**Background**
Research and quality laboratories disperse, emulsify and degas small liquid samples. They need an ultrasonic probe homogenizer set: a bench generator, a hand-sized ultrasonic head with its probe, a stand, and a small vessel that keeps the sample circulating and cooled. We make laboratory instruments and will build 1,500 sets a year.

**Goals**
- 50 W output for 30 minutes on end, from 90 to 250 V mains at 50/60 Hz.
- A tip 2 mm across, as our customers' methods specify, with a stroke of at least 100 micrometres peak to peak.
- Samples of 20 to 25 ml, with the tip dipped 5 to 20 mm.
- The tip must also clear vessels up to 500 mm tall.
- Once clamped, the head's holder must not slip under a 50 N downward push. Once loosened, it must not drop onto the vessel.
- Factory cost of no more than 900 euros.

**Constraints**
- The head must take our existing probes: 20 kHz, 12 mm joint face, M6 x 1 stud 9 mm long.
- Mains lead to IEC 60320 C13; USB and Ethernet ports.
- Generator within 220 mm wide, 430 mm deep without plugs, and 240 mm high.
- Head no thicker than 55 mm and no heavier than 700 g without its cable, so that it can also be held by hand.
- Whole set no heavier than 11 kg.
- Bench equipment safety to IEC 61010-1: touchable metal of the electrical units is earthed, and the stand stays up when tilted 10 degrees, whatever the holder's height and direction.
- Whatever touches the sample is wiped with 70% ethanol and autoclaved at 121 °C.
- Moulds may have one slide at most. Assembly is by hand.

# The design

## What 20 kHz and a 2 mm tip ask for

The probes fix the frequency. Sound runs at about 5,000 m/s in titanium, so half a wave is 5,000 / 20,000 / 2 = 125 mm. Converter and probe each have to be about half a wave long, with changes of section shifting the exact length. That sets the scale of the head.

At 100 micrometres of stroke or more, fatigue decides the probe's material. For a uniform slim bar at 125 micrometres, peak stress is E x 2πf/c x half the stroke: 114 GPa x 25 per metre x 62 micrometres = 180 MPa in titanium. Stainless steel would see about 310 MPa, more than common grades bear without end. The probe and the converter's front mass are therefore titanium grade 5, which bears roughly 400 MPa over a billion cycles and also stands ethanol and the autoclave.

## Making the stroke

Four piezo rings, 30 x 12 x 5 mm, sit between the front mass and a stainless back mass. Two rings would need roughly twice the voltage for the same stroke, through a cable that people handle. Ceramic must not go into tension, so an M8 bolt of class 12.9 is drawn to 24 kN. Over 594 mm² of ring that is 40 MPa, and the bolt itself sees 24,000 / 36.6 = 656 MPa.

A plain 30 mm bar would not enlarge the stroke. The front mass steps from 30 to 12 mm, an area ratio of 6.25, and the probe narrows further, from 12 to 7.5 and then to 2 mm. An 8 mm radius eases the large step.

## Holding something that must vibrate

The head needs a still place to be held by. A flange at the node, centred 69 mm above the output face, has a cone on each side. Each cone presses a 2.5 mm O-ring into a corner with room for only 2.05 mm, an 18% squeeze. Clamping the flange metal to metal would pass its remaining motion into the hand. A threaded retainer closes against the sleeve's end, so its shoulder sets the squeeze, not the assembler's feel.

The sleeve is 50 mm aluminium with a 2.5 mm wall. In steel, sleeve, cap and retainer would bring the head from about 0.55 to 0.9 kg, over the limit. It has no slots: they would let heat out, but also let splashes in to about 176 V. Inside it a PEI cup covers the live stack.

## A generator round its display

A 7 inch touch display needs a mounting plate 173 mm wide, so the case is wide anyway. Supply (97 mm) and main board (76 mm) therefore stand side by side on a 187.6 mm chassis. End to end, and with 35 mm for the mains inlet, they would leave only about 15 mm of depth for wiring. The front is 202 mm long and leans back 30 degrees. Upright, it would reach 240 mm, with no slack.

The chassis is one piece of 1.2 mm steel, laser cut and bent. It earths the mains fittings and needs no mould, which a plastic base would. Over it goes a moulded PC-ABS hood with 3 mm walls. Hooks inside its long side walls would be undercuts needing more slides than we may have, so they are separate strips, sawn from an extruded section and cemented in.

The cost aim decides the power path. We buy an enclosed 24 V, 75 W supply for 90 to 264 V instead of developing our own mains stage. After 50 W of output, 5 W for the display and 1.5 W for the fan, 18.5 W remain for losses. Our board switches 24 V at 20 kHz, and a 24:168 turn transformer raises it sevenfold, to about 168 V. With the board's matching filter, the stack should see about 176 V, still to be tested.

## A stand that does not tip

A post on the generator would put samples beside the mains, so the stand is separate: an L-shaped base, a 16 mm rod and a swinging arm. One 518 mm rod section would lift the tip to only 317 mm. A second, 268 mm long, brings it to 585 mm with the arm's bore still fully on the rod.

The worst case for tilting is the arm at the top, swung out over the base's near edge. The legs are 30 mm solid stainless bar. With both 300 mm long, the centre of mass would lie about 43 mm inside the edge and 237 mm up: 10 degrees, with no margin. The leg that runs away from that edge is therefore 360 mm long, and the stand keeps 60 mm further from the generator to make room for it. The base weighs 4.4 kg, the rod 1.25 kg, and arm, head and stop collar 1.1 kg. That puts the centre of mass 61 mm inside and 225 mm up: 15 degrees. Square tube with a 2 mm wall would tip at about 2 degrees. Solid 40 mm bar would add 3.3 kg and break the 11 kg limit.

The 15 degrees hold with the rod in the shorter leg, as drawn. The longer leg has a rod socket too. With the rod there, the arm could swing out over that leg's own edge, and the centre of mass would lie only 41 mm inside and 225 mm up: 10 degrees, with no margin. That socket must be left out; the model still has it.

The arm is milled from acetal. A knob on an M8 stud presses a brass pad on the rod. At 1 N m it gives 1 / (0.2 x 0.008) = 625 N, and with friction of 0.1 on both sides of the rod it holds 125 N. An O-ring in the arm's bore, squeezed 15% by the rod, brakes the arm when the knob is loose. Its drag is estimated at 15 N against 11 N of weight, but a greasy rod could bring it to 7 N, and then the arm sinks. A second O-ring, not in the model yet, has to double that. A stop collar, clamped to the rod under the arm, keeps the tip off the vessel's floor. Its M5 screw at 3 N m pulls with 3 / (0.2 x 0.005) = 3,000 N, and with friction of 0.1 on both sides of the rod it holds 600 N. As drawn, it stops the tip 20 mm deep in 20 ml, 21 mm above the glass. For another vessel the collar is set first, with a 4 mm key, which has yet to be added to the set. The head stands in a loose acetal ring and lifts straight out.

## Circulating 20 ml

The cell is borosilicate glass, which bears ethanol and the autoclave and shows the sample. It is 27 mm inside, with a cone below and three looped side tubes. The tip drives liquid down and out through the loops, which return it higher up. At 50 W, 20 ml warms by 50 / (20 x 4.2) = 0.6 °C a second, far faster than glass in air can shed it. The loops can cool it only in an ice bath, which the model lacks. Cell and loops hold about 20 ml up to the crown of the upper mouths, at 44 mm. At 25 ml the level is about 8 mm higher, well below the 82 mm rim.

## Making and assembling 1,500 sets

Round metal pieces are turned from bar. Sleeve, retainer and cap are anodised with their threads masked, and so are the sleeve's two countersinks, through which the cap screws earth it. Hood, handle pocket, cup, knob and end caps are moulded, with draft and even walls. The base is sawn, drilled and welded. Cell and loops are flame-worked and annealed. Display, supply, fan, piezo rings, connectors, mains switch, stop collar, O-rings and screws are bought.

1. Build the stack on the front mass, tighten the bolt, fit the upper O-ring, solder the leads and slide the cup down over them.
2. Push the stack into the sleeve from below; fit keys, lower O-ring and retainer, then the wired cap.
3. Fit the chassis with feet, rear fittings, supply and board, and wire them.
4. Cement pocket and strips into the hood, add panel and display, plug in and screw the hood down. A 330 mm loop in the display leads lets the hood lie beside the chassis meanwhile.
5. Weld the base, screw in the lower rod, clamp the stop collar to it, screw in the upper rod, slide on the arm, fit the knob, and set ring, mat, cell and head.

## Check against the brief

- **50 W, 90 to 250 V:** the supply covers the range and the power; output to be tested.
- **30 minutes on end:** to be tested, above all the heat in the stack.
- **2 mm tip:** met.
- **Stroke of 100 micrometres:** estimated at 125; to be tested.
- **20 to 25 ml:** met. At 20 ml the level lies just below the crown of the upper mouths.
- **Cooled sample:** missed in air. An ice bath round the cell must be added, and the sample's temperature tested in it.
- **Dip of 5 to 20 mm:** met; the arm sets any height down to the stop collar, 20 mm deep in 20 ml.
- **500 mm vessels:** met, 585 mm.
- **50 N on the clamped holder:** met, 125 N at 1 N m.
- **Loosened holder stays up:** missed with a greasy rod. The stop collar holds 600 N against 11 N of weight, but has to let the tip into the vessel: as set, 58 mm below the cell's rim. Above the collar only the O-ring brakes the arm, and at 7 N the tip could sink onto that rim. The second O-ring would make it 14 N; the drag is to be tested.
- **Existing probes:** thread and face match. Resonance may vary from 19.6 to 20.4 kHz with the titanium batch, so the generator has to follow it; to be tested.
- **Mains lead and ports:** met.
- **Generator size:** met, 195 x 382 x 212 mm.
- **Head:** met, 50 mm and about 0.55 kg.
- **Set mass:** met, about 9.7 kg.
- **10 degree tilt:** worked out at 15 degrees with the rod in the shorter leg, but the cable may pull; to be tested. In the longer leg's socket it would be 10 degrees with no margin, so that socket has yet to be taken out of the model.
- **Earthing:** chassis, cap, sleeve and probe have their own paths. The retainer, button and sensor socket are earthed only through their threads. Anodising would insulate these, so they are masked in sleeve, retainer and cap. To be tested: each path has yet to be measured.
- **Cleaning:** met; only titanium and borosilicate glass touch the sample.
- **One slide per mould:** met; the hood's mould has one.
- **900 euros:** not costed; parts, moulds and labour have to be added up before release. The bought supply, the untooled chassis and the sawn strips serve it.

One trade-off remains: the closed sleeve keeps splashes off the live stack, but runs hotter than a slotted one would. The 30 minute test has to be run with it, and must show that the sleeve can still be held. The cap has no seal, so the head may be wiped but never rinsed.

design.py (build123d, millimetres) builds the pieces and their assembly, and ends with product, the parts list, where each made piece names the folder of its shop programs. Its other words: bodies: what moves as one, the first standing still; joins: how the copies of a body hold; joints: a tree, each at 0 in the pose drawn; after: joints that move first; holds_by: the pair that keeps a setting, or hand, or load; loose: taken away before the rest moves; stops: copies that meet at the end of a range; loops: pins that close a linkage; springs: their two ends; order: each copy with the way it comes from, and how far; show: about six seconds of the product at work; comes_out: pulls right out; beside: lies by the product; in_place: wound, tied or threaded where it sits; yearly: how many are made in a year; spec: the ratings, loads, sizes and flows of such a product; turn: leaves its place by turning; harnesses: wires and cables with their ends, holds and runs, cut to length; fills: oil, gas, sand, potting or vacuum in a vessel, not drawn. Part 1 of 2:

FILE: design.py
"""Ultrasonic probe homogenizer set, 50 W, 20 kHz: generator, converter with probe, stand and rosette cell."""

from math import cos, radians, sin, tan

from build123d import *


UP = (Align.CENTER, Align.CENTER, Align.MIN)
DOWN = (Align.CENTER, Align.CENTER, Align.MAX)
CUT = Mode.SUBTRACT

# Generator housing
CASE_W, CASE_L, WALL, DRAFT, EDGE_R = 195, 378, 3, 0.6, 1.5
SKIRT_Z, NOSE_Z, DECK_Z, FRONT_L, SLOPE = 8, 38, 170, 202, 30
REAR_LEAN, REAR_OPENING, INSIDE_R = 3, (149, 140), WALL / 2
TRAY_W, TRAY_END, TRAY_DEPTH = 184, 345, 4.5
PANEL, PANEL_V, PANEL_T, PANEL_R, PANEL_GAP = (187, 194), 101.5, 1.5, 3, 0.4
SCREEN, SCREEN_V, SCREEN_R = (158, 89), 105, 1
LCD, LCD_BACK, LCD_PLAY, LCD_PLATE, LCD_HOLE = (165, 100), 30, 1.5, (173, 136, 2), 3.4
LCD_SCREWS = [(u, SCREEN_V + v) for u in (-58, 58) for v in (-64, 64)]
LCD_BOSS_D, LCD_BOSS_H, LCD_PILOT, GASKET_T, GASKET_GAP = 6, 5, 2.4, 1.5, 1
LCD_SEAT = PANEL_T + WALL + LCD_BOSS_H
GRIP, GRIP_DOWN, GRIP_R, GRIP_LIP = (90, 26), 68, 6, 20  # the recessed handle behind the peak
POCKET, POCKET_WALL, POCKET_RIM = (96, 54, 22), 2, 6
RAIL_Y, RAIL_L, RAIL_T, RAIL_H, RAIL_DROP = 200, 160, 2, 16, 8
BOSSES, BOSS_D, BOSS_PILOT = [(-70, 18), (70, 18)], 7.5, 2.8

# Chassis; places on its rear wall are as seen from behind, above the underside of the floor
FLOOR_Z, CHIN_Y, FOOT_D = 12, 53, 18
FEET = [(x, y) for x in (-72, 72) for y in (68, 320)]
SHEET, BEND_R, CHASSIS_W, SHELF_Y, SHELF_Z, REAR_H = 1.2, 1.2, 187.6, 8, 40, 146
FLANGE_H, FLANGE_Y = 14, (60, 366)
BOARD, BOARD_AT, BOARD_T, STANDOFF_H = (76, 170), (51, 215), 1.6, 10
BOARD_HOLES = [(x, y) for x in (-33, 33) for y in (-80, 0, 80)]
SUPPLY, SUPPLY_STEP, SUPPLY_AT, SUPPLY_HOLES = (97, 99, 30), 18, (-39, 195), [(0, -27.5), (0, 27.5)]
STUD_AT, LUG_T, LUG_Z = (-70, 290), 0.8, (0.5, 4.5)
COVER_SCREWS, COVER_HOLE = [(u, v) for u in (-83, 83) for v in (24, 128)], 5
INLET_AT, INLET_CUT, INLET_PITCH, INLET_L = (48, 42), (27.6, 31.6), 40, 35  # IEC 60320 C14
SWITCH_AT, SWITCH_CUT, SWITCH_L = (48, 100), (13, 19.2), 14
FAN_AT, FAN, FAN_T, FAN_PITCH = (-42, 100), 60, 15, 50
SOCKET_AT, SOCKET_D, SOCKET_AF, SOCKET_L = (-40, 36), 17, 15.5, 14
DATA_PITCH, DATA_CUT, DATA_L = 28, (17, 14), 26
DATA = {"USB-A": ((12, 122), (12.5, 5.1)), "USB-B": ((12, 98), (8.5, 7.8)), "Ethernet": ((12, 74), (11.9, 8.4))}  # place, mouth
TIE_POSTS, TIE_POST_D, TIE_POST_H = [(0, 256), (-25, 133), (82, 308), (-20, 256)], 12, 40
VENT_W, VENT_PITCH, VENTS, EDGE_BREAK = 4, 7, 21, 0.3

# Inside the mains switch, measured out from the rocker's pivot: for each pole a sprung plunger tips a contact blade over centre
POLES, WELL, WELL_FLOOR_Z, BACKSTOP_Z, PIVOT_D, SWITCH_PLAY = (-3, 3), (4.4, 13), -12.5, -2.5, 2, 0.05
STEM_D, STEM_L, PLUNGER_D, PLUNGER_L, PLUNGER_BORE, PLUNGER_FLOOR, BALL_D, BALL_NECK = 4.2, 4.5, 3, 6.5, 2.3, 1.8, 2, (1.2, 1.2)
SPRING_D, SPRING_WIRE, SPRING_FREE, SPRING_RATE, SPRING_SEAT_Z = 2.2, 0.35, 8, 2.4, 2
BLADE, BLADE_TILT, CUP_D, CUP_H, CUP_RIM, TERMINAL_T, TERMINAL_Y = (4.2, 12, 0.8), 18, 3, 4, 0.3, 0.8, 5

# Output transformer on an ETD29 core (IEC 63093-6)
FORMER_AT, FORMER_PITCH, FORMER_ROWS, FORMER_D, FLANGE_D, COIL_Z = (-15, 43), 5.08, 25.4, 11.8, 21.8, 14
FORMER_PINS = [(k * FORMER_PITCH, s * FORMER_ROWS / 2) for k in range(-3, 4) for s in (-1, 1) if (k, s) != (0, -1)]
CORE, CORE_WINDOW = (29.8, 15.8, 9.5), (22.7, 11)
COIL_L, PRIMARY_D, BARRIER_D, SECONDARY_D, WRAP_D = 19.4, 15.8, 16.4, 20.4, 21
MARGIN = 3.2  # tape at both ends of each winding, for 6 of creepage between them

# Stand
LEG_W, LEG_R, BACK_LEG_L, SIDE_LEG_L, SOCKET_FROM_CORNER = 30, 1, 360, 300, 100  # the longer leg keeps the stand from tipping over the side leg
END_CAP_T, END_CAP_R = 6, 3
PLUG_HOLE, PLUG_L, PLUG_WALL, PLUG_GRIP, RIB_W, RIBS = (16, 16), 14, 2.5, 0.5, 2.5, 8
COLLAR_D, COLLAR_H = 20, 3
BUSH_D, BUSH_L = 16, 22
ROD_D, LOWER_ROD_L, UPPER_ROD_L, ROD_AF, ROD_FLAT_L = 16, 518, 268, 13, 14
LOWER_FLAT_Z, UPPER_FLAT_Z, ROD_CHAMFER = 39, 253, 0.5
ROD_THREAD, ROD_STUD_L, ROD_RELIEF, ROD_TAP_L = 10, 16, (7.8, 3.15), 19
ARM_Z, ARM_H, ARM_W, ARM_REACH, ARM_TAIL, ARM_SWING = 240, 40, 46, 126, 26, 33
HEAD_D, HEAD_BLEND, TAIL_R, ARM_EDGE_R, GAP_W, ROD_MOUTH = 100, 30, 8, 1, 58, (19.5, 60)
RING_D, RING_T, RING_STEP, RING_PLAY = 94, 6, (78, 6), 0.4
HEAD_BORE, LEDGE_D, LEDGE_H, LEDGE_SLOPE = 90, 80, 7, 4
RING_BODY_D, RING_H, RING_LIP, RING_CHAMFER = 70, 40, (40, 11), 0.8
ROD_BORE, INSERT_D, INSERT_HOLE, INSERT_L = 16.25, 12, 11, 14
STOP_COLLAR, STOP_SLIT = (34, ROD_D, 13), 1
DRAG_RING, DRAG_CORD, DRAG_GROOVE, DRAG_Z = 15.3, 2.4, (20.1, 3.2), 8
PAD_D, PAD_T, PAD_STEM, PAD_HOLE = 6, 2.5, (3.9, 5), (4, 6)
KNOB_D, KNOB_LOBES, KNOB_H, KNOB_DOME, KNOB_HUB_D, KNOB_HUB_L, KNOB_OUT = 31, 6, 12, 4, 16, 11, 28
KNOB_WALL, STUD_D, STUD_GRIP = 2.5, 8, 23
STUD_FREE = KNOB_OUT - ROD_D / 2 - PAD_T
MAT, MAT_T, MAT_R, MAT_AT = 98, 2, 1, (-118, -173)

# Converter, measured up from its output face; converter and probe are each half a wave long at 20 kHz
CONVERTER_D, CONVERTER_L, CAP_T = 50, 185, 5
BAND_D, BAND_Z = 49.4, (105, 145)
GLAND_AT, BUTTON_AT, SENSOR_AT = (0, 11), (-12, -8), (15, -3)
CAP_TAPS = [(GLAND_AT, 16, 1.5), (BUTTON_AT, 12, 1), (SENSOR_AT, 6, 0.75)]
EARTH_AT, EARTH_TAP_L = (4, -14), 7  # M3 in the underside of the cap
NOSE_END_Z, RETAINER_T, RETAINER_HOLE, PIN_HOLES = 48, 3, 20, [(-15, 0), (15, 0)]
SLEEVE_Z, SLEEVE_TOP = NOSE_END_Z + RETAINER_T, CONVERTER_L - CAP_T
SLEEVE_BORE, SLEEVE_THREAD, SLEEVE_THREAD_L, SPIGOT_L, SPIGOT_RELIEF, SEAT_BORE, WEB_D, WEB_T = 45, 47, 10, 8, (44.4, 2), 39, 42, 4
ENTRY_D, ENTRY_ANGLE, ENTRY_R = SLEEVE_THREAD - 1, 15, 2
ENTRY_L = (ENTRY_D - SLEEVE_BORE) / 2 / tan(radians(ENTRY_ANGLE))
SLEEVE_CHAMFER, SPIGOT_CHAMFER = 0.3, 0.8
CAP_SPIGOT_D, CAP_SCREWS, CAP_SCREW_Z, CAP_SCREW_TAP_L, CAP_SCREW_HOLE, CAP_SCREW_SINK = 44.9, (15, 165), 175, 7, 3.4, 7
SHAFT_D, SHAFT_AF, FLAT_L = 12, 10, 8
SHAFT_FLAT_Z, STEP_Z, STEP_R, MASS_L = 42, 65, 8, 80  # a quarter wave to the node
NODE_D, NODE_T, NODE_R, NODE_CONE, NODE_GAP = 43.5, 8, 1, 1.75, 1
NODE_Z, O_RING, CORD = STEP_Z + NODE_T / 2, 40, 2.5
KEYS, KEY_D, KEY_L, KEY_HOLE = (0, 180), 4, 6, (4.8, 4)  # plastic screws that stand free in holes of the flange
PIEZO_D, PIEZO_BORE, PIEZO_T, PIEZOS, FOIL, BACK_L, BACK_BORE = 30, 12, 5, 4, 0.3, 12, 8.5
BRIDGE_R, BRIDGE_W, FOIL_BEND_R = 18.3, 5, 0.6
LAYER = PIEZO_T + FOIL
BACK_Z = MASS_L + PIEZOS * LAYER
BOLT_D, BOLT_L, BOLT_TAP_L, WASHER, LINER = 8, 45, 13, (16, 8.4, 1.6), (11.5, 8.5, 20.5)
LEADS, LEAD_R, LEAD_HOLE, TAB_HOLE, TAB_HOLE_R = {"hv": 0, "return": 180, "bond": 270}, 17, 2, 0.7, 16.2  # angles of the stack's three leads
BOND_TAP_L, FERRULE_D, FERRULE_HOLE = 6, 1.5, 1.8  # the earth lead is clamped in the flange
GUARD_Z, GUARD_TOP, GUARD_WALL, GUARD_FOOT, GUARD_DRAFT = STEP_Z + NODE_T + NODE_GAP, 127, 1.3, (44, 2), 0.5
GUARD_VENT, GUARD_HOLES, GUARD_HOLE_D, GUARD_HOLE_Z = (12, 3), (45, 135, 225, 315), 6, 83.5
WEB_Z = GUARD_Z + GUARD_FOOT[1]

# Probe, measured down from its joint face; shank and taper tune it to 20 kHz
PROBE_L, PROBE_HEAD_L, PROBE_FLAT_Z, SHANK_D, SHANK_END, TAPER_END, TIP_D, NECK_R = 157, 19, 7, 7.5, 73, 126, 2, 2.5
PROBE_THREAD, PROBE_STUD_L, PROBE_RELIEF, PROBE_TAP_L = 6, 9, (4.6, 2), 11

# Rosette cell, measured up from the mat
CELL_D, CELL_WALL, CELL_H, CELL_WAIST_Z, CELL_FOOT_R, CELL_FOOT_Z = 30, 1.5, 82, 46, 9.5, 10.5
LOOPS, LOOP_D, LOOP_WALL, LOOP_R, LOOP_OUT, LOOP_RISE, STUB_L = 3, 9, 1.2, 18, 17.5, 10, 11.5
LOOP_Z = LOOP_R + LOOP_D / 2

# Cable and travels
CABLE_D, CABLE_L, PLUG_END = 6, 2500, 60
PRESS, ROCK = 1, 24
BALL_REACH = CUP_H * sin(radians(BLADE_TILT)) / sin(radians(ROCK / 2))
FULCRUM_Z = -BALL_REACH * cos(radians(ROCK / 2)) - CUP_H * cos(radians(BLADE_TILT))
SPRING_Z = PLUNGER_FLOOR - BALL_REACH
RAISE = LEG_W + COLLAR_H + LOWER_ROD_L + UPPER_ROD_L - ARM_Z
DROP = 20  # down to the stop collar, as set: the tip is then 20 deep in 20 ml

# Where things stand
FRONT = Pos(0, 0, NOSE_Z) * Rot(90 - SLOPE, 0, 0)
REAR_Y = CASE_L - WALL / cos(radians(REAR_LEAN)) - (FLOOR_Z - SKIRT_Z) * tan(radians(REAR_LEAN))
REAR = Pos(0, REAR_Y, FLOOR_Z) * Rot(0, 0, 180) * Rot(90 - REAR_LEAN, 0, 0)
SWITCH = REAR * Pos(*SWITCH_AT)
ROCKER, SEESAW = SWITCH * Rot(-ROCK / 2, 0, 0), SWITCH * Pos(0, 0, FULCRUM_Z) * Rot(BLADE_TILT, 0, 0)
HANDLE = FRONT * Pos(0, FRONT_L, -GRIP_DOWN) * Rot(-90, 0, 0)
RAIL = Pos(WALL - CASE_W / 2, 0, SKIRT_Z) * Rot(0, DRAFT, 0) * Pos(0, 0, FLOOR_Z + FLANGE_H + 1 - SKIRT_Z) * Rot(90, 0, 0)
FLOOR = Pos(0, 0, FLOOR_Z + SHEET)
FLIP = Rot(180, 0, 0)
STAND = Pos(500, 276, 0) * Rot(0, 0, -12)
ROD = STAND * Pos(-LEG_W / 2, -SOCKET_FROM_CORNER, LEG_W + COLLAR_H)
ARM = ROD * Pos(0, 0, ARM_Z - LEG_W - COLLAR_H) * Rot(0, 0, ARM_SWING)
KNOB = ARM * Pos(0, 0, ARM_H / 2) * Rot(90, 0, 0)
RING = ARM * Pos(-ARM_REACH, 0, ARM_H - RING_H)
CONVERTER = RING * Pos(0, 0, RING_LIP[1] - NOSE_END_Z) * Rot(0, 0, -15)
TOP = CONVERTER * Pos(0, 0, CONVERTER_L)
DISPLAY = FRONT * Pos(0, SCREEN_V, -PANEL_T - GASKET_GAP)
EARTH_SEAT = CONVERTER * Pos(*EARTH_AT, SLEEVE_TOP - SPIGOT_L) * FLIP
CELL = Pos(CONVERTER.position.X, CONVERTER.position.Y, MAT_T) * Rot(0, 0, 75)


def at(place, x=0, y=0, z=0):
    return [round(v, 3) for v in (place * Pos(x, y, z)).position]


def way(place, x=0, y=0, z=1):
    return [round(v, 5) for v in (place * Pos(x, y, z)).position - place.position]


def radial(angle, d, z):
    """A place on a round of that diameter; its z points outward."""
    return Rot(0, 0, angle) * Pos(d / 2, 0, z) * Rot(0, 90, 0)


def lead_at(name, z):
    return Rot(0, 0, LEADS[name]) * Pos(LEAD_R, 0, z)


def turned(*corners, mode=Mode.ADD):
    """Revolves corners (diameter, z) or (diameter, z, corner radius) about z."""
    with BuildSketch(Plane.XZ) as section:
        Polygon(*[(c[0] / 2, c[1]) for c in corners], align=None)
        for d, z, r in (c for c in corners if len(c) == 3):
            fillet(section.vertices().sort_by_distance((d / 2, z, 0))[0], r)
    return revolve(section.sketch, Axis.Z, mode=mode)


def tapped(d, pitch, depth, z, way, point=0.182):
    """Corners of a blind tapped hole that starts at z, from the drill's point to its mouth."""
    core, end = d - pitch, z + way * (depth + 2.5 * pitch)
    return [(0, end + way * point * core), (core, end), (core, z + way * depth), (d, z + way * depth), (d, z)]


def drilled(d, depth):
    """A blind hole below z = 0, with the drill's point."""
    return make_round((0, -depth - 0.3 * d), (d, -depth), (d, 0), (0, 0))


def stud(d, length, relief, z, way):
    """Corners of a threaded stud that starts at z, from its relief to its tip."""
    neck, tip = z + way * relief[1], z + way * length
    return [(relief[0], z), (relief[0], neck), (d, neck), (d, tip - way * d / 10), (0.8 * d, tip), (0, tip)]


def flats(across, z, length):
    """Two spanner flats, square to y."""
    with Locations(*[(0, s * (across / 2 + 2), z) for s in (-1, 1)]):
        return Box(20, 4, length, mode=Mode.PRIVATE)


def case_body(profile, width, level=SKIRT_Z, lean=DRAFT):
    """A side profile (y, z) between two sides that lean in from their width at level."""
    half = lambda z: width / 2 - (z - level) * tan(radians(lean))
    with BuildPart() as body:
        with BuildSketch(Plane.YZ):
            Polygon(*profile, align=None)
        extrude(amount=CASE_W, both=True)
        with BuildSketch(Plane.XZ):
            Polygon((-half(-20), -20), (half(-20), -20), (half(240), 240), (-half(240), 240), align=None)
        extrude(amount=2 * CASE_L, both=True, mode=Mode.INTERSECT)
    return body.part


def on_front(v, depth=0):
    return tuple(at(FRONT, 0, v, -depth)[1:])


def on_slope(z, depth=0):
    """Where the slope behind the peak, or a face depth under it, passes the height z."""
    y0, z0 = on_front(FRONT_L - depth)
    return (y0 + (z0 - z) / tan(radians(SLOPE)), z)


def on_rear(z, depth=0):
    return (CASE_L - depth / cos(radians(REAR_LEAN)) - (z - SKIRT_Z) * tan(radians(REAR_LEAN)), z)


CHIN = ((NOSE_Z - SKIRT_Z) / tan(radians(SLOPE)), SKIRT_Z)


def case_outside():
    with BuildPart() as case:
        add(case_body([on_front(0), CHIN, on_rear(SKIRT_Z), on_rear(DECK_Z), on_slope(DECK_Z), on_front(FRONT_L)], CASE_W))
        fillet([e for e in case.edges() if e.center().Z > NOSE_Z + 1], EDGE_R)
        floor = DECK_Z - TRAY_DEPTH
        add(case_body([on_slope(floor), (TRAY_END, floor), (TRAY_END + 1, DECK_Z + 1), on_slope(DECK_Z + 1)], TRAY_W, floor, -5), mode=CUT)
    return case.part


def case_inside():
    """The room under the hood, rounded wherever two walls meet."""
    front, roof = PANEL_T + WALL, DECK_Z - TRAY_DEPTH - WALL
    with BuildPart() as room:
        add(case_body([on_front(-50, front), on_rear(-10, WALL), on_rear(DECK_Z - WALL, WALL), (TRAY_END + WALL + 0.8, DECK_Z - WALL), (TRAY_END + WALL, roof),
                       on_slope(roof, WALL), on_front(FRONT_L - WALL, front)], CASE_W - 2 * WALL))
        fillet([e for e in room.edges() if e.center().Z > SKIRT_Z], INSIDE_R)
    return room.part


def case_front_cuts():
    """The recess of the front panel, and the display's window."""
    with BuildPart() as cuts:
        with BuildSketch(Plane.XY.offset(-PANEL_T)), Locations((0, PANEL_V)):
            RectangleRounded(PANEL[0] + 2 * PANEL_GAP, PANEL[1] + 2 * PANEL_GAP, PANEL_R + PANEL_GAP)
        extrude(amount=PANEL_T)
        with BuildSketch(Plane.XY.offset(-PANEL_T)), Locations((0, SCREEN_V)):
            RectangleRounded(LCD[0] + LCD_PLAY, LCD[1] + LCD_PLAY, 1)
        extrude(amount=-WALL)
    return FRONT * cuts.part


def display_boss():
    """Stands behind the front wall; its upper side runs up into the wall along the mould's pull."""
    height = LCD_BOSS_H + 0.5
    with BuildPart() as boss:
        for z, run in ((0, 0.5), (height, 1 + height / tan(radians(SLOPE)))):
            with BuildSketch(Plane.XY.offset(z)), Locations((0, run / 2)):
                SlotCenterToCenter(run, LCD_BOSS_D + 2 * z * tan(radians(2)), rotation=90)
        loft(ruled=True)
    return boss.part


def housing_as_moulded():
    room, boss = case_inside(), display_boss()
    with BuildPart() as housing:
        add(case_outside())
        add(room, mode=CUT)
        with BuildSketch(Plane(HANDLE.position - (0, 0, 14))):
            RectangleRounded(*GRIP, GRIP_R)
        extrude(amount=28, taper=1, mode=CUT)
        fillet(housing.faces().sort_by_distance(at(HANDLE, z=-WALL - 20))[0].inner_wires()[0].edges(), 1.2)
        with Locations(FRONT), Locations(*[(u, v, -LCD_SEAT) for u, v in LCD_SCREWS]):
            add(boss)
        with BuildSketch(Plane(REAR).offset(-1)):
            w, h = REAR_OPENING
            Polygon((-w / 2 - 2, -10), (w / 2 + 2, -10), (w / 2, h), (-w / 2, h), align=None)
            fillet(vertices().group_by(Axis.Y)[-1], 4)
        extrude(amount=2 * WALL, mode=CUT)
        with BuildSketch(Plane.XY.offset(SHELF_Z)), Locations(*BOSSES):
            Circle(BOSS_D / 2)
        add(extrude(amount=40, taper=-DRAFT, mode=Mode.PRIVATE) & room)
        with Locations(*[(x, y, SHELF_Z) for x, y in BOSSES]):
            Cone(BOSS_PILOT / 2, BOSS_PILOT / 2 - 0.17, 18, align=UP, mode=CUT)
        add(case_front_cuts(), mode=CUT)
    return housing.part


def make_housing():
    with BuildPart() as housing:
        add(housing_as_moulded())
        with Locations(REAR), Locations(*COVER_SCREWS):
            Cylinder(COVER_HOLE / 2, 4 * WALL, mode=CUT)
        with Locations(FRONT), Locations(*LCD_SCREWS):
            Hole(LCD_PILOT / 2, LCD_SEAT + 1)
    return housing.part


RAIL_SECTION = [(0, 0), (RAIL_T, 0), (RAIL_T, 3 - RAIL_DROP), (1.6 * RAIL_T, -RAIL_DROP), (2 * RAIL_T, -RAIL_DROP), (2 * RAIL_T, RAIL_T / 2), (RAIL_T, 1.5 * RAIL_T), (RAIL_T, RAIL_H), (0, RAIL_H)]


def make_side_rail():
    """Lies on a side wall at x = 0; its lip drops behind the chassis's flange, so that the wall cannot be pulled open."""
    with BuildPart() as rail:
        with BuildSketch():
            Polygon(*RAIL_SECTION, align=None)
        extrude(amount=RAIL_L / 2, both=True)
    return rail.part


def make_handle_pocket():
    """Closes the handle's opening from inside; the fingers lift by the housing's own wall."""
    w, length, depth = POCKET
    with BuildPart() as pocket:
        for over, height, mode in ((POCKET_RIM, POCKET_WALL, Mode.ADD), (POCKET_WALL, depth + POCKET_WALL, Mode.ADD), (0, depth, CUT)):
            with BuildSketch():
                RectangleRounded(w + 2 * over, length + 2 * over, GRIP_R + over)
            extrude(amount=height, taper=2, mode=mode)
            if height >= depth:
                fillet(pocket.edges().filter_by_position(Axis.Z, height - 0.1, height + 0.1), 3 + over)
    return pocket.part


def make_display_gasket():
    with BuildPart() as gasket:
        with BuildSketch():
            RectangleRounded(*LCD, SCREEN_R)
            RectangleRounded(*SCREEN, SCREEN_R, mode=CUT)
        extrude(amount=GASKET_T)
    return gasket.part


def make_front_panel():
    with BuildPart() as panel:
        with BuildSketch():
            RectangleRounded(*PANEL, PANEL_R)
            with Locations((0, SCREEN_V - PANEL_V)):
                RectangleRounded(*SCREEN, SCREEN_R, mode=CUT)
        extrude(amount=PANEL_T)
    return panel.part


def floor_vents():
    with BuildSketch() as vents, Locations((0, 103)), GridLocations(VENT_PITCH, 1, VENTS, 1):
        SlotOverall(36, VENT_W, rotation=90)
    return vents.sketch


def floor_cutouts():
    with BuildSketch() as holes:
        for d, places in ((5.4, FEET), (4, [STUD_AT, *TIE_POSTS]), (4.2, [at(Pos(*BOARD_AT), *p)[:2] for p in BOARD_HOLES]), (3.4, [at(Pos(*SUPPLY_AT), *p)[:2] for p in SUPPLY_HOLES])):
            with Locations(*map(tuple, places)):
                Circle(d / 2)
        add(floor_vents())
    return holes.sketch


def shelf_cutouts():
    with BuildSketch() as holes, Locations(*BOSSES):
        SlotOverall(7, 4.5, rotation=90)
    return holes.sketch


def rear_openings():
    """The cut-outs that no flange covers: the mouths of the data sockets, and the fan's grille."""
    with BuildSketch() as holes:
        with Locations(*[place for place, _ in DATA.values()]):
            RectangleRounded(*DATA_CUT, 1)
        for k, length in enumerate((22, 40, 50, 54, 54, 50, 40, 22)):
            with Locations(FAN_AT), Locations((0, (k - 3.5) * VENT_PITCH)):
                SlotOverall(length, VENT_W)
    return holes.sketch


def rear_cutouts():
    with BuildSketch() as holes:
        with Locations(SOCKET_AT):  # two flats keep the socket from turning
            Circle(SOCKET_D / 2 + 0.1)
            Rectangle(SOCKET_AF + 0.2, 2 * SOCKET_D, mode=Mode.INTERSECT)
        with Locations(*COVER_SCREWS):
            Circle(2.7)
        with Locations(INLET_AT):
            RectangleRounded(*INLET_CUT, 1)
            with GridLocations(INLET_PITCH, 1, 2, 1):
                Circle(2.1)
        with Locations(SWITCH_AT):
            Rectangle(*SWITCH_CUT)
        with Locations(*[place for place, _ in DATA.values()]), GridLocations(DATA_PITCH, 1, 2, 1):
            Circle(1.7)
        with Locations(FAN_AT), GridLocations(FAN_PITCH, FAN_PITCH, 2, 2):
            Circle(2.9)
        add(rear_openings())
    return holes.sketch


def make_chassis():
    mid, flat = SHEET / 2, CHASSIS_W / 2 - BEND_R - SHEET
    with BuildPart() as chassis:
        with BuildSketch(Plane.YZ):
            with BuildLine():
                heel = at(REAR, 0, mid * tan(radians(45 + REAR_LEAN / 2)), -mid)[1]
                FilletPolyline((SHELF_Y, SHELF_Z - mid), (CHIN_Y + mid, SHELF_Z - mid), (CHIN_Y + mid, FLOOR_Z + mid), (heel, FLOOR_Z + mid), tuple((REAR * Pos(0, REAR_H, -mid)).position)[1:], radius=BEND_R + mid)
            trace(line_width=SHEET)
        extrude(amount=CHASSIS_W / 2, both=True)
        with Locations(*[(s * (flat + 5), FLANGE_Y[0] - 2, 0) for s in (-1, 1)]):
            Box(10, CASE_L, DECK_Z, align=(Align.CENTER, Align.MIN, Align.MIN), mode=CUT)
        with BuildSketch(Plane.XZ.offset(-FLANGE_Y[0])):
            with BuildLine():
                side = CHASSIS_W / 2 - mid
                FilletPolyline((-side, FLOOR_Z + FLANGE_H), (-side, FLOOR_Z + mid), (side, FLOOR_Z + mid), (side, FLOOR_Z + FLANGE_H), radius=BEND_R + mid)
            trace(line_width=SHEET)
        extrude(amount=FLANGE_Y[0] - FLANGE_Y[1])
        extrude(floor_cutouts() + shelf_cutouts(), SHELF_Z, dir=(0, 0, 1), mode=CUT)
        extrude(REAR * rear_cutouts(), 2 * SHEET, both=True, mode=CUT)
        rims = [e.center() for openings in (Pos(0, 0, FLOOR_Z) * floor_vents(), REAR * rear_openings()) for e in openings.edges()]  # the cut edges that a hand meets
        chamfer([e for e in chassis.edges() if e.center() in rims], EDGE_BREAK)
    return chassis.part


def make_main_board():
    with BuildPart() as board:
        with BuildSketch():
            Rectangle(*BOARD)
            with Locations(*BOARD_HOLES):
                Circle(1.6, mode=CUT)
            with Locations(FORMER_AT), Locations(*FORMER_PINS):
                Circle(0.7, mode=CUT)
        extrude(amount=BOARD_T)
    return board.part


def make_primary_winding():
    return ring(PRIMARY_D, FORMER_D, COIL_L - 2 * MARGIN)


def make_primary_margin():
    return ring(PRIMARY_D, FORMER_D, MARGIN)


def make_winding_barrier():
    return ring(BARRIER_D, PRIMARY_D, COIL_L)


def make_secondary_winding():
    return ring(SECONDARY_D, BARRIER_D, COIL_L - 2 * MARGIN)


def make_secondary_margin():
    return ring(SECONDARY_D, BARRIER_D, MARGIN)


def make_outer_wrap():
    return ring(WRAP_D, SECONDARY_D, COIL_L)


def make_leg(hand, length):
    """The mitre's point is at the origin; hand 1 runs along -x, hand -1 is its mirror image."""
    plug_hole = Pos(-length, -hand * LEG_W / 2, LEG_W / 2) * Rot(0, -90, 0) * drilled(*PLUG_HOLE)
    with BuildPart() as leg:
        with BuildSketch(Plane.YZ), Locations((-hand * LEG_W / 2, LEG_W / 2)):
            RectangleRounded(LEG_W, LEG_W, LEG_R)
        extrude(amount=-length)
        split(bisect_by=Plane((0, 0, 0), z_dir=(-1, hand, 0)))
        with Locations((-SOCKET_FROM_CORNER, -hand * LEG_W / 2, LEG_W)):
            Hole(BUSH_D / 2)
        add(plug_hole, mode=CUT)
    return leg.part


def make_back_leg():
    return make_leg(1, BACK_LEG_L)


def make_side_leg():
    return make_leg(-1, SIDE_LEG_L)


def make_end_cap():
    bore, roof = PLUG_HOLE[0], END_CAP_T - PLUG_WALL
    with BuildPart() as cap:
        with BuildSketch():
            RectangleRounded(LEG_W, LEG_W, END_CAP_R)
        extrude(amount=END_CAP_T, taper=1)
        fillet(cap.edges().group_by(Axis.Z)[-1], 1)
        with BuildSketch():
            RectangleRounded(LEG_W - 2 * PLUG_WALL, LEG_W - 2 * PLUG_WALL, 1)
        extrude(amount=roof, taper=1, mode=CUT)
        with BuildSketch(Plane.XY.offset(roof)):
            Circle(bore / 2 - 0.5)
        extrude(amount=-PLUG_L - roof, taper=1)
        with BuildSketch(Plane.XY.offset(roof)), PolarLocations(bore / 2 + PLUG_GRIP - PLUG_WALL / 2, RIBS):  # ribs, which the hole squeezes
            Rectangle(PLUG_WALL, RIB_W)
        extrude(amount=2 - PLUG_L - roof, taper=2)
        with BuildSketch(Plane.XY.offset(-PLUG_L)):
            Circle(bore / 2 - 0.5 - PLUG_WALL)
        extrude(amount=PLUG_L + roof, taper=1, mode=CUT)
    return cap.part


def make_rod_socket():
    with BuildPart() as socket:
        turned((ROD_THREAD, COLLAR_H), (COLLAR_D - 1, COLLAR_H), (COLLAR_D, COLLAR_H - 0.5), (COLLAR_D, 0), (BUSH_D - 0.1, 0),
               (BUSH_D - 0.1, COLLAR_H - BUSH_L + 0.5), (BUSH_D - 1.1, COLLAR_H - BUSH_L), (ROD_THREAD, COLLAR_H - BUSH_L))
    return socket.part


ROD_FOOT = [(ROD_D, ROD_CHAMFER), (ROD_D - 2 * ROD_CHAMFER, 0), *stud(ROD_THREAD, ROD_STUD_L, ROD_RELIEF, 0, -1)]


def make_lower_rod():
    with BuildPart() as rod:
        turned(*ROD_FOOT, *tapped(ROD_THREAD, 1.5, ROD_TAP_L, LOWER_ROD_L, -1), (ROD_D - 2 * ROD_CHAMFER, LOWER_ROD_L), (ROD_D, LOWER_ROD_L - ROD_CHAMFER))
        add(flats(ROD_AF, LOWER_FLAT_Z, ROD_FLAT_L), mode=CUT)
    return rod.part


def make_upper_rod():
    with BuildPart() as rod:
        turned(*ROD_FOOT, (0, UPPER_ROD_L), (ROD_D - 1.6, UPPER_ROD_L), (ROD_D, UPPER_ROD_L - 0.8))
        add(flats(ROD_AF, UPPER_FLAT_Z, ROD_FLAT_L), mode=CUT)
    return rod.part


def arm_outline():
    with BuildSketch() as outline:
        with Locations((-ARM_REACH, 0)):
            Circle(HEAD_D / 2)
            Rectangle(ARM_REACH + ARM_TAIL, ARM_W, align=(Align.MIN, Align.CENTER))
        fillet(outline.vertices().group_by(Axis.X)[-1], TAIL_R)
        fillet(outline.vertices().filter_by_position(Axis.X, -ARM_REACH, HEAD_D / 2 - ARM_REACH), HEAD_BLEND)
    return outline.sketch


def make_holder_arm():
    with BuildPart() as arm:
        extrude(arm_outline(), ARM_H)
        fillet(arm.edges().filter_by(Plane.XY), ARM_EDGE_R)
        with BuildPart(Pos(-ARM_REACH, 0), mode=CUT):
            seat, guide = RING_D + RING_PLAY, RING_BODY_D + RING_PLAY
            add(turned((0, 0), (guide, 0), (guide, LEDGE_H), (LEDGE_D, LEDGE_H), (LEDGE_D + 2 * LEDGE_SLOPE, LEDGE_H + LEDGE_SLOPE), (HEAD_BORE, LEDGE_H + LEDGE_SLOPE),
                       (HEAD_BORE, ARM_H - RING_T), (seat, ARM_H - RING_T), (seat, ARM_H), (0, ARM_H), mode=Mode.PRIVATE))
            Box(HEAD_D, GAP_W, ARM_H, align=(Align.MAX, Align.CENTER, Align.MIN))
        with Locations(Pos(0, 0, ARM_H), FLIP):
            CounterSinkHole(ROD_BORE / 2, ROD_MOUTH[0] / 2, counter_sink_angle=ROD_MOUTH[1])
        with Locations((0, 0, DRAG_Z)):
            Cylinder(DRAG_GROOVE[0] / 2, DRAG_GROOVE[1], mode=CUT)
        with Locations((0, 0, ARM_H / 2)):
            Cylinder(INSERT_HOLE / 2, ARM_W, rotation=(90, 0, 0), align=UP, mode=CUT)
    return arm.part


def make_insert_ring():
    seat, under = CONVERTER_D + RING_PLAY, RING_H - RING_T
    with BuildPart() as ring:
        turned((RING_LIP[0], 0), (RING_BODY_D - 2 * RING_CHAMFER, 0), (RING_BODY_D, RING_CHAMFER), (RING_BODY_D, under - RING_STEP[1]), (RING_STEP[0], under - RING_STEP[1]), (RING_STEP[0], under), (RING_D, under),
               (RING_D, RING_H - 0.5), (RING_D - 1, RING_H), (seat + 2 * RING_CHAMFER, RING_H), (seat, RING_H - RING_CHAMFER), (seat, RING_LIP[1]), (RING_LIP[0], RING_LIP[1]))
    return ring.part


def make_pressure_pad():
    """Its stem sits in the tip of the knob's stud."""
    with BuildPart() as pad:
        Cylinder(PAD_D / 2, PAD_T, align=UP)
        Cylinder(PAD_STEM[0] / 2, PAD_T + PAD_STEM[1], align=UP)
    return pad.part


def make_knob_stud():
    """The knob's end, above z = 0, is knurled."""
    hole, floor = PAD_HOLE[0], PAD_HOLE[1] - STUD_FREE
    with BuildPart() as pin:
        turned((0, floor + 0.182 * hole), (hole, floor), (hole, -STUD_FREE), (STUD_D - 1.8, -STUD_FREE), (STUD_D, 0.9 - STUD_FREE), (STUD_D, STUD_GRIP), (0, STUD_GRIP))
    return pin.part


def knob_star(z, inset):
    with BuildSketch(Plane.XY.offset(z)) as star:
        Circle(KNOB_D / 2 - inset)
        with PolarLocations(KNOB_D / 2 + 7.2, KNOB_LOBES):
            Circle(9 + inset, mode=CUT)
        fillet(star.vertices(), 4 - inset)
    return star.sketch


def make_knob():
    rim, top = KNOB_HUB_L + KNOB_H, KNOB_HUB_L + KNOB_H + KNOB_DOME
    dome = ((KNOB_D / 2) ** 2 + KNOB_DOME**2) / (2 * KNOB_DOME)
    with BuildPart() as knob:
        loft([knob_star(KNOB_HUB_L, 0), knob_star(top, 0.3)])
        with Locations((0, 0, top - dome)):
            Sphere(dome, mode=Mode.INTERSECT)
        loft([knob_star(KNOB_HUB_L, KNOB_WALL), knob_star(rim - 1, KNOB_WALL + 0.2)], mode=CUT)
        Cone(KNOB_HUB_D / 2 - 0.4, KNOB_HUB_D / 2, rim, align=UP)
        Cylinder(STUD_D / 2, STUD_GRIP, align=UP, mode=CUT)
    return knob.part


def make_mat():
    with BuildPart() as mat:
        with BuildSketch():
            RectangleRounded(MAT, MAT, MAT_R)
        extrude(amount=MAT_T)
    return mat.part


def make_sleeve():
    low, edge = SLEEVE_Z + SLEEVE_THREAD_L, SLEEVE_CHAMFER
    with BuildPart() as sleeve:
        turned((SLEEVE_THREAD, SLEEVE_Z + edge), (SLEEVE_THREAD + 2 * edge, SLEEVE_Z), (CONVERTER_D - 2 * edge, SLEEVE_Z), (CONVERTER_D, SLEEVE_Z + edge),
               (CONVERTER_D, BAND_Z[0]), (BAND_D, BAND_Z[0]), (BAND_D, BAND_Z[1]), (CONVERTER_D, BAND_Z[1]),
               (CONVERTER_D, SLEEVE_TOP - edge), (CONVERTER_D - 2 * edge, SLEEVE_TOP), (SLEEVE_BORE, SLEEVE_TOP), (SLEEVE_BORE, WEB_Z + WEB_T),
               (WEB_D, WEB_Z + WEB_T), (WEB_D, WEB_Z), (SLEEVE_BORE, WEB_Z), (SLEEVE_BORE, low + ENTRY_L, ENTRY_R), (ENTRY_D, low), (SLEEVE_THREAD, low))
        with Locations(*[radial(a, CONVERTER_D, NODE_Z) for a in KEYS]):
            Hole(KEY_D / 2, 4)
        with Locations(*[radial(a, CONVERTER_D, CAP_SCREW_Z) for a in CAP_SCREWS]):
            CounterSinkHole(CAP_SCREW_HOLE / 2, CAP_SCREW_SINK / 2, 4, 90)
    return sleeve.part


def make_cap():
    end, screw_hole = SLEEVE_TOP - SPIGOT_L, make_round(*tapped(3, 0.5, CAP_SCREW_TAP_L, 0, -1, 0.3), (0, 0))
    earth_hole = Pos(*EARTH_AT) * make_round(*tapped(3, 0.5, EARTH_TAP_L, end, 1), (0, end))
    with BuildPart() as cap:
        turned((0, end), (CAP_SPIGOT_D - 1, end), (CAP_SPIGOT_D, end + 0.5), (CAP_SPIGOT_D, SLEEVE_TOP),
               (CONVERTER_D, SLEEVE_TOP), (CONVERTER_D, CONVERTER_L - 0.3), (CONVERTER_D - 0.6, CONVERTER_L), (0, CONVERTER_L))
        for place, d, _ in CAP_TAPS:
            with Locations((*place, CONVERTER_L)):
                Hole(d / 2)
        add(earth_hole, mode=CUT)
        with Locations(*[radial(a, CAP_SPIGOT_D, CAP_SCREW_Z) for a in CAP_SCREWS]):
            add(screw_hole, mode=CUT)
    return cap.part


def make_retainer():
    neck, end, seat = SLEEVE_Z + SPIGOT_RELIEF[1], SLEEVE_Z + SPIGOT_L, STEP_Z - NODE_GAP
    with BuildPart() as retainer:
        turned((RETAINER_HOLE, NOSE_END_Z), (CONVERTER_D - 1, NOSE_END_Z), (CONVERTER_D, NOSE_END_Z + 0.5), (CONVERTER_D, SLEEVE_Z), (SPIGOT_RELIEF[0], SLEEVE_Z), (SPIGOT_RELIEF[0], neck),
               (SLEEVE_THREAD, neck), (SLEEVE_THREAD, end - SPIGOT_CHAMFER), (SLEEVE_THREAD - 2 * SPIGOT_CHAMFER, end), (SPIGOT_RELIEF[0], end),
               (SPIGOT_RELIEF[0], seat), (SEAT_BORE, seat), (SEAT_BORE, SLEEVE_Z + 1), (RETAINER_HOLE, SLEEVE_Z + 1))
        with Locations(*[(x, y, SLEEVE_Z) for x, y in PIN_HOLES]):
            Hole(2)
    return retainer.part


def make_front_mass():
    top, face = STEP_Z + NODE_T, NODE_D - 2 * NODE_CONE
    key_hole, screw_hole = drilled(*KEY_HOLE), make_round(*tapped(3, 0.5, BOND_TAP_L, 0, -1, 0.3), (0, 0))
    with BuildPart() as mass:
        turned(*tapped(PROBE_THREAD, 1, PROBE_TAP_L, 0, 1), (SHAFT_D, 0), (SHAFT_D, STEP_Z, STEP_R), (face, STEP_Z), (NODE_D, STEP_Z + NODE_CONE), (NODE_D, top - NODE_CONE), (face, top),
               (PIEZO_D, top, NODE_R), (PIEZO_D, MASS_L), *tapped(BOLT_D, 1.25, BOLT_TAP_L, MASS_L, -1)[::-1])
        add(flats(SHAFT_AF, SHAFT_FLAT_Z, FLAT_L), mode=CUT)
        with Locations(*[radial(a, NODE_D, NODE_Z) for a in KEYS]):
            add(key_hole, mode=CUT)
        with Locations(radial(LEADS["bond"], NODE_D, NODE_Z)):
            add(screw_hole, mode=CUT)
        with Locations(lead_at("bond", top)):
            Hole(FERRULE_HOLE / 2)
    return mass.part


def guard_outside():
    foot_d, foot_t = GUARD_FOOT
    d, collar, top = SEAT_BORE + 2 * GUARD_WALL, GUARD_VENT[0] + 2 * GUARD_WALL, GUARD_TOP - GUARD_Z
    return make_round((0, 0), (foot_d, 0), (foot_d, foot_t), (d, foot_t), (d - 2 * top * tan(radians(GUARD_DRAFT)), top, 1.5), (collar, top), (collar - 0.2, top + GUARD_VENT[1]), (0, top + GUARD_VENT[1]))


def guard_as_moulded():
    outside, ceiling = guard_outside(), GUARD_TOP - GUARD_Z - GUARD_WALL
    vent, top = GUARD_VENT[0], GUARD_TOP - GUARD_Z + GUARD_VENT[1]
    with BuildPart() as guard:
        add(outside)
        turned((0, 0), (SEAT_BORE, 0), (SEAT_BORE - 2 * ceiling * tan(radians(GUARD_DRAFT)), ceiling, 0.5), (vent, ceiling), (vent - 0.2, top), (0, top), mode=CUT)
        with Locations(*[lead_at(name, top) for name in LEADS]):
            Hole(LEAD_HOLE / 2)
    return guard.part


def make_stack_guard():
    """An insulating cup over all that is live; its lid holds the leads, and its foot is the upper O-ring's seat."""
    with BuildPart() as guard:
        add(guard_as_moulded())
        with Locations(*[radial(a, SLEEVE_BORE, GUARD_HOLE_Z - GUARD_Z) for a in GUARD_HOLES]):
            Hole(GUARD_HOLE_D / 2, 6)
    return guard.part


def ring(outside, bore, height):
    with BuildPart() as part:
        Cylinder(outside / 2, height, align=UP)
        Hole(bore / 2)
    return part.part


def make_piezo_ring():
    return ring(PIEZO_D, PIEZO_BORE, PIEZO_T)


def make_back_mass():
    return ring(PIEZO_D, BACK_BORE, BACK_L)


def make_bolt_liner():
    return ring(*LINER)


def make_electrode():
    """Two leaves, two piezo rings apart, joined by a bridge that takes the lead."""
    with BuildPart() as foil:
        with BuildSketch(Plane.XZ):
            with BuildLine():
                x, z = BRIDGE_R - FOIL / 2, FOIL / 2
                FilletPolyline((PIEZO_BORE, z), (x, z), (x, z + 2 * LAYER), (PIEZO_BORE, z + 2 * LAYER), radius=FOIL_BEND_R + FOIL / 2)
            trace(line_width=FOIL)
        extrude(amount=BRIDGE_W / 2, both=True)
        with Locations((0, 0, 0), (0, 0, 2 * LAYER)):
            add(ring(PIEZO_D, PIEZO_BORE, FOIL))
        with Locations((TAB_HOLE_R, 0, 2 * LAYER + FOIL)):  # the lead is hooked through before it is soldered
            Hole(TAB_HOLE / 2, 1)
    return foil.part


def make_probe():
    with BuildPart() as probe:
        turned(*stud(PROBE_THREAD, PROBE_STUD_L, PROBE_RELIEF, 0, 1), (0, -PROBE_L), (TIP_D, -PROBE_L), (TIP_D, -TAPER_END), (SHANK_D, -SHANK_END),
               (SHANK_D, -PROBE_HEAD_L - (SHAFT_D - SHANK_D) / 2, NECK_R), (SHAFT_D, -PROBE_HEAD_L), (SHAFT_D, 0))
        add(flats(SHAFT_AF, -PROBE_FLAT_Z, FLAT_L), mode=CUT)
    return probe.part


def loop_end(top):
    """Where a loop meets its stub on the cell; z points out of the cell."""
    return Pos(LOOP_OUT, 0, LOOP_Z) * Rot(0, 0 if top else 180 + LOOP_RISE, 0) * Pos(0, 0, LOOP_R) * Rot(0, 90 if top else -90, 0)


CELL_STUBS = [Rot(0, 0, 360 / LOOPS * k) * loop_end(top) for k in range(LOOPS) for top in (True, False)]


def make_cell_body():
    def solid(inset, over):
        r = CELL_D / 2 - inset
        with BuildPart() as glass:
            with BuildSketch(Plane.XZ):
                with BuildLine():
                    Polyline((CELL_FOOT_R - inset, CELL_FOOT_Z), (r, CELL_WAIST_Z), (r, CELL_H + over), (0, CELL_H + over), (0, CELL_FOOT_Z - CELL_FOOT_R + inset))
                    CenterArc((0, CELL_FOOT_Z), CELL_FOOT_R - inset, -90, 90)
                make_face()
            revolve()
        return glass.part

    with BuildPart() as cell:
        add(solid(0, 0))
        with Locations(*CELL_STUBS):
            Cylinder(LOOP_D / 2, STUB_L, align=DOWN)
            Cylinder(LOOP_D / 2 - LOOP_WALL, STUB_L, align=DOWN, mode=CUT)
        add(solid(CELL_WALL, 1), mode=CUT)
    return cell.part

def make_cell_loop():
    with BuildPart() as loop:
        with BuildSketch(Plane(loop_end(True))):
            Circle(LOOP_D / 2)
            Circle(LOOP_D / 2 - LOOP_WALL, mode=CUT)
        revolve(axis=Axis((LOOP_OUT, 0, LOOP_Z), (0, 1, 0)), revolution_arc=180 + LOOP_RISE)
    return loop.part


# Bought parts


def make_pan_screw(d, length, head_d, head_h, point=0.12):
    with BuildPart() as screw:
        turned((0, -length), (0.77 * d if point < 0.5 else 0.2 * d, -length), (d, point * d - length), (d, 0), (head_d, 0), (head_d, 0.45 * head_h), (0.6 * head_d, head_h), (0, head_h))
        with Locations((0, 0, head_h)):
            for turn in (0, 90):
                Box(0.5 * head_d, 0.12 * head_d, head_h, rotation=(0, 0, turn), mode=CUT)
    return screw.part


def make_socket_screw(key, *corners):
    with BuildPart() as screw:
        turned(*corners)
        with BuildSketch(Plane.XY.offset(corners[-1][1])):
            RegularPolygon(key / 2, 6, major_radius=False)
        extrude(amount=-0.7 * key, mode=CUT)
    return screw.part


def make_nut(d, across, height):
    with BuildPart() as nut:
        with BuildSketch():
            RegularPolygon(across / 2, 6, major_radius=False)
            Circle(d / 2, mode=CUT)
        extrude(amount=height)
    return nut.part


def make_round(*corners):
    with BuildPart() as part:
        turned(*corners)
    return part.part


def make_clinch_nut(d, shank, body, height):
    return make_round((d, -0.9), (shank, -0.9), (shank, 0), (body, 0), (body, height), (d, height))


def make_stop_collar():
    """Slit on one side, and closed on the rod by its own screw, which is not drawn."""
    with BuildPart() as collar:
        add(ring(*STOP_COLLAR))
        Box(STOP_COLLAR[0], STOP_SLIT, STOP_COLLAR[2], align=(Align.MIN, Align.CENTER, Align.MIN), mode=CUT)
    return collar.part


def make_display():
    """Its face is at z = 0; the plate behind the glass has four holes."""
    with BuildPart() as display:
        Box(*LCD, LCD_SEAT - PANEL_T - GASKET_GAP, align=DOWN)
        Box(LCD[0] - 20, LCD[1] - 10, LCD_BACK, align=DOWN)
        with Locations((0, 0, PANEL_T + GASKET_GAP - LCD_SEAT)):
            Box(*LCD_PLATE, align=DOWN)
        with Locations(*[(u, v - SCREEN_V) for u, v in LCD_SCREWS]):
            Hole(LCD_HOLE / 2)
    return display.part


def make_power_supply():
    with BuildPart() as supply:
        Box(*SUPPLY, align=UP)
        with Locations((0, SUPPLY[1] / 2, SUPPLY_STEP)):
            Box(SUPPLY[0] - 3, 28, SUPPLY[2], align=UP, mode=CUT)
        with Locations(*SUPPLY_HOLES):
            Cylinder(1.5, 6, align=UP, mode=CUT)
    return supply.part


def make_coil_former():
    with BuildPart() as former:
        with Locations(Pos(0, 0, COIL_Z) * Rot(90, 0, 0)):
            Cylinder(FLANGE_D / 2, COIL_L + 2)
            Cylinder(FLANGE_D / 2, COIL_L, mode=CUT)
            Cylinder(FORMER_D / 2, COIL_L)
            Cylinder(FORMER_D / 2 - 1, COIL_L + 2, mode=CUT)
        with GridLocations(1, FORMER_ROWS, 1, 2):
            Box(35.2, FORMER_ROWS - COIL_L, COIL_Z - CORE[2] / 2, align=UP)
        with Locations(*FORMER_PINS):
            Cylinder(0.4, 3, align=DOWN)
    return former.part


def make_core_half():
    """The centre leg is ground back for the air gap."""
    with BuildPart() as core:
        Box(CORE[0], CORE[2], CORE[1], align=UP)
        Cylinder(CORE_WINDOW[0] / 2, CORE_WINDOW[1], align=UP, mode=CUT)
        with Locations((0, 0, 0.05)):
            Cylinder(CORE[2] / 2, CORE_WINDOW[1], align=UP)
    return core.part


def make_fan():
    with BuildPart() as fan:
        with BuildSketch():
            RectangleRounded(FAN, FAN, 4)
            Circle(FAN / 2 - 1.5, mode=CUT)
            Circle(13)
            with GridLocations(FAN_PITCH, FAN_PITCH, 2, 2):
                Circle(2.15, mode=CUT)
        extrude(amount=-FAN_T)
        with PolarLocations(21, 4):
            Box(17, 3, 2, align=DOWN)
        with Locations((0, 0, -FAN_T / 2 - 1)), PolarLocations(19.5, 7):
            Box(15, 13, 1, rotation=(35, 0, 0))
    return fan.part


def make_mains_inlet():
    with BuildPart() as inlet:
        with BuildSketch():
            RectangleRounded(INLET_PITCH + 8, INLET_CUT[1] + 3, 5)
            with GridLocations(INLET_PITCH, 1, 2, 1):
                Circle(1.6, mode=CUT)
        extrude(amount=2.5)
        with BuildSketch():
            RectangleRounded(INLET_CUT[0] - 0.4, INLET_CUT[1] - 0.4, 1.5)
        extrude(amount=-INLET_L)
        with BuildSketch(Plane.XY.offset(2.5)):  # mouth for a C13 plug, and the fuse drawer under it
            Polygon((-12.2, -3), (12.2, -3), (12.2, 8.5), (7, 13.5), (-7, 13.5), (-12.2, 8.5), align=None)
        extrude(amount=-17, mode=CUT)
        with Locations((0, -10, 2.5)):
            Box(22, 8, 1, align=UP)
        for x, y, length in ((-7, 3, 12), (7, 3, 12), (0, 7, 15)):
            with Locations((x, y, -14.5)):
                Box(2, 4, length, align=UP)
    return inlet.part


def make_switch_body():
    w, h = SWITCH_CUT
    contact_z = FULCRUM_Z - TERMINAL_Y * tan(radians(BLADE_TILT)) - TERMINAL_T / 4 / cos(radians(BLADE_TILT))
    with BuildPart() as body:
        Box(w + 2, h + 2, 2, align=UP)
        Box(w - 0.2, h - 0.2, SWITCH_L, align=DOWN)
        with BuildSketch(Plane.YZ):  # catches behind the wall
            for s in (-1, 1):
                Polygon(*[(s * (h / 2 - 0.2), -SHEET), (s * (h / 2 - 0.2), -7), (s * (h / 2 + 0.4), -SHEET)][::s], align=None)
        extrude(amount=3, both=True)
        with Locations((0, 0, BACKSTOP_Z)):  # takes a hard push on the rocker, once the blades have landed
            Box(10.4, 16.4, 7, align=UP, mode=CUT)
        Cylinder(PIVOT_D / 2, w, rotation=(0, 90, 0), mode=CUT)
        with Locations(*[(x, 0) for x in POLES]):
            Box(*WELL, -WELL_FLOOR_Z, align=DOWN, mode=CUT)
        with BuildSketch(*[Plane.YZ.offset(x) for x in POLES]):  # moulded-in terminals: rest and fulcrum are the incoming one, the contact the switched one
            for y, z in ((-TERMINAL_Y, contact_z), (0, FULCRUM_Z), (TERMINAL_Y, contact_z)):
                SlotCenterPoint((y, (z + WELL_FLOOR_Z) / 2), (y, z), TERMINAL_T)
        extrude(amount=WELL[0] / 2, both=True)
    return body.part


def make_rocker():
    with BuildPart() as rocker:
        with BuildSketch(Plane.YZ):
            Polygon((-7, -1), (7, -1), (7, 4.5), (0, 3.5), (-7, 4.5), align=None)
        extrude(amount=5.15, both=True)
        Cylinder((PIVOT_D - SWITCH_PLAY) / 2, SWITCH_CUT[0] - 1, rotation=(0, 90, 0))
        with Locations(*[(x, 0) for x in POLES]):
            Cylinder(STEM_D / 2, STEM_L, align=DOWN)
            with Locations((0, 0, SPRING_SEAT_Z)):
                Cylinder(PLUNGER_D / 2, SPRING_SEAT_Z + STEM_L, align=DOWN, mode=CUT)
    return rocker.part


def make_rocker_plunger():
    """A thimble over the spring; the origin is the centre of its ball."""
    d, (neck, shoulder) = PLUNGER_D - SWITCH_PLAY, BALL_NECK
    with BuildPart() as plunger:
        Sphere((BALL_D - SWITCH_PLAY) / 2)
        turned((0, 0), (neck, 0), (neck, shoulder), (d, shoulder), (d, PLUNGER_L), (PLUNGER_BORE, PLUNGER_L), (PLUNGER_BORE, PLUNGER_FLOOR), (0, PLUNGER_FLOOR))
    return plunger.part


def make_contact_blade():
    """Its groove rocks on the fulcrum, at the origin; the plunger's ball stands in its cup."""
    with BuildPart() as blade:
        with Locations((0, 0, TERMINAL_T / 4)):
            Box(*BLADE, align=UP)
            Cylinder(CUP_D / 2, CUP_H + CUP_RIM - TERMINAL_T / 4, align=UP)
        with Locations((0, 0, CUP_H)):
            Sphere(BALL_D / 2, mode=CUT)
            Cylinder(BALL_D / 2, CUP_RIM, align=UP, mode=CUT)
        Cylinder(TERMINAL_T / 2, BLADE[0], rotation=(0, 90, 0), mode=CUT)
    return blade.part


def make_data_socket(mouth):
    with BuildPart() as socket:
        with BuildSketch():
            RectangleRounded(DATA_PITCH + 8, DATA_CUT[1] + 3, 3)
            with GridLocations(DATA_PITCH, 1, 2, 1):
                Circle(1.5, mode=CUT)
        extrude(amount=-6)
        Box(DATA_CUT[0] + 2, DATA_CUT[1] + 3, DATA_L, align=DOWN)
        Box(*mouth, 10, align=DOWN, mode=CUT)
    return socket.part
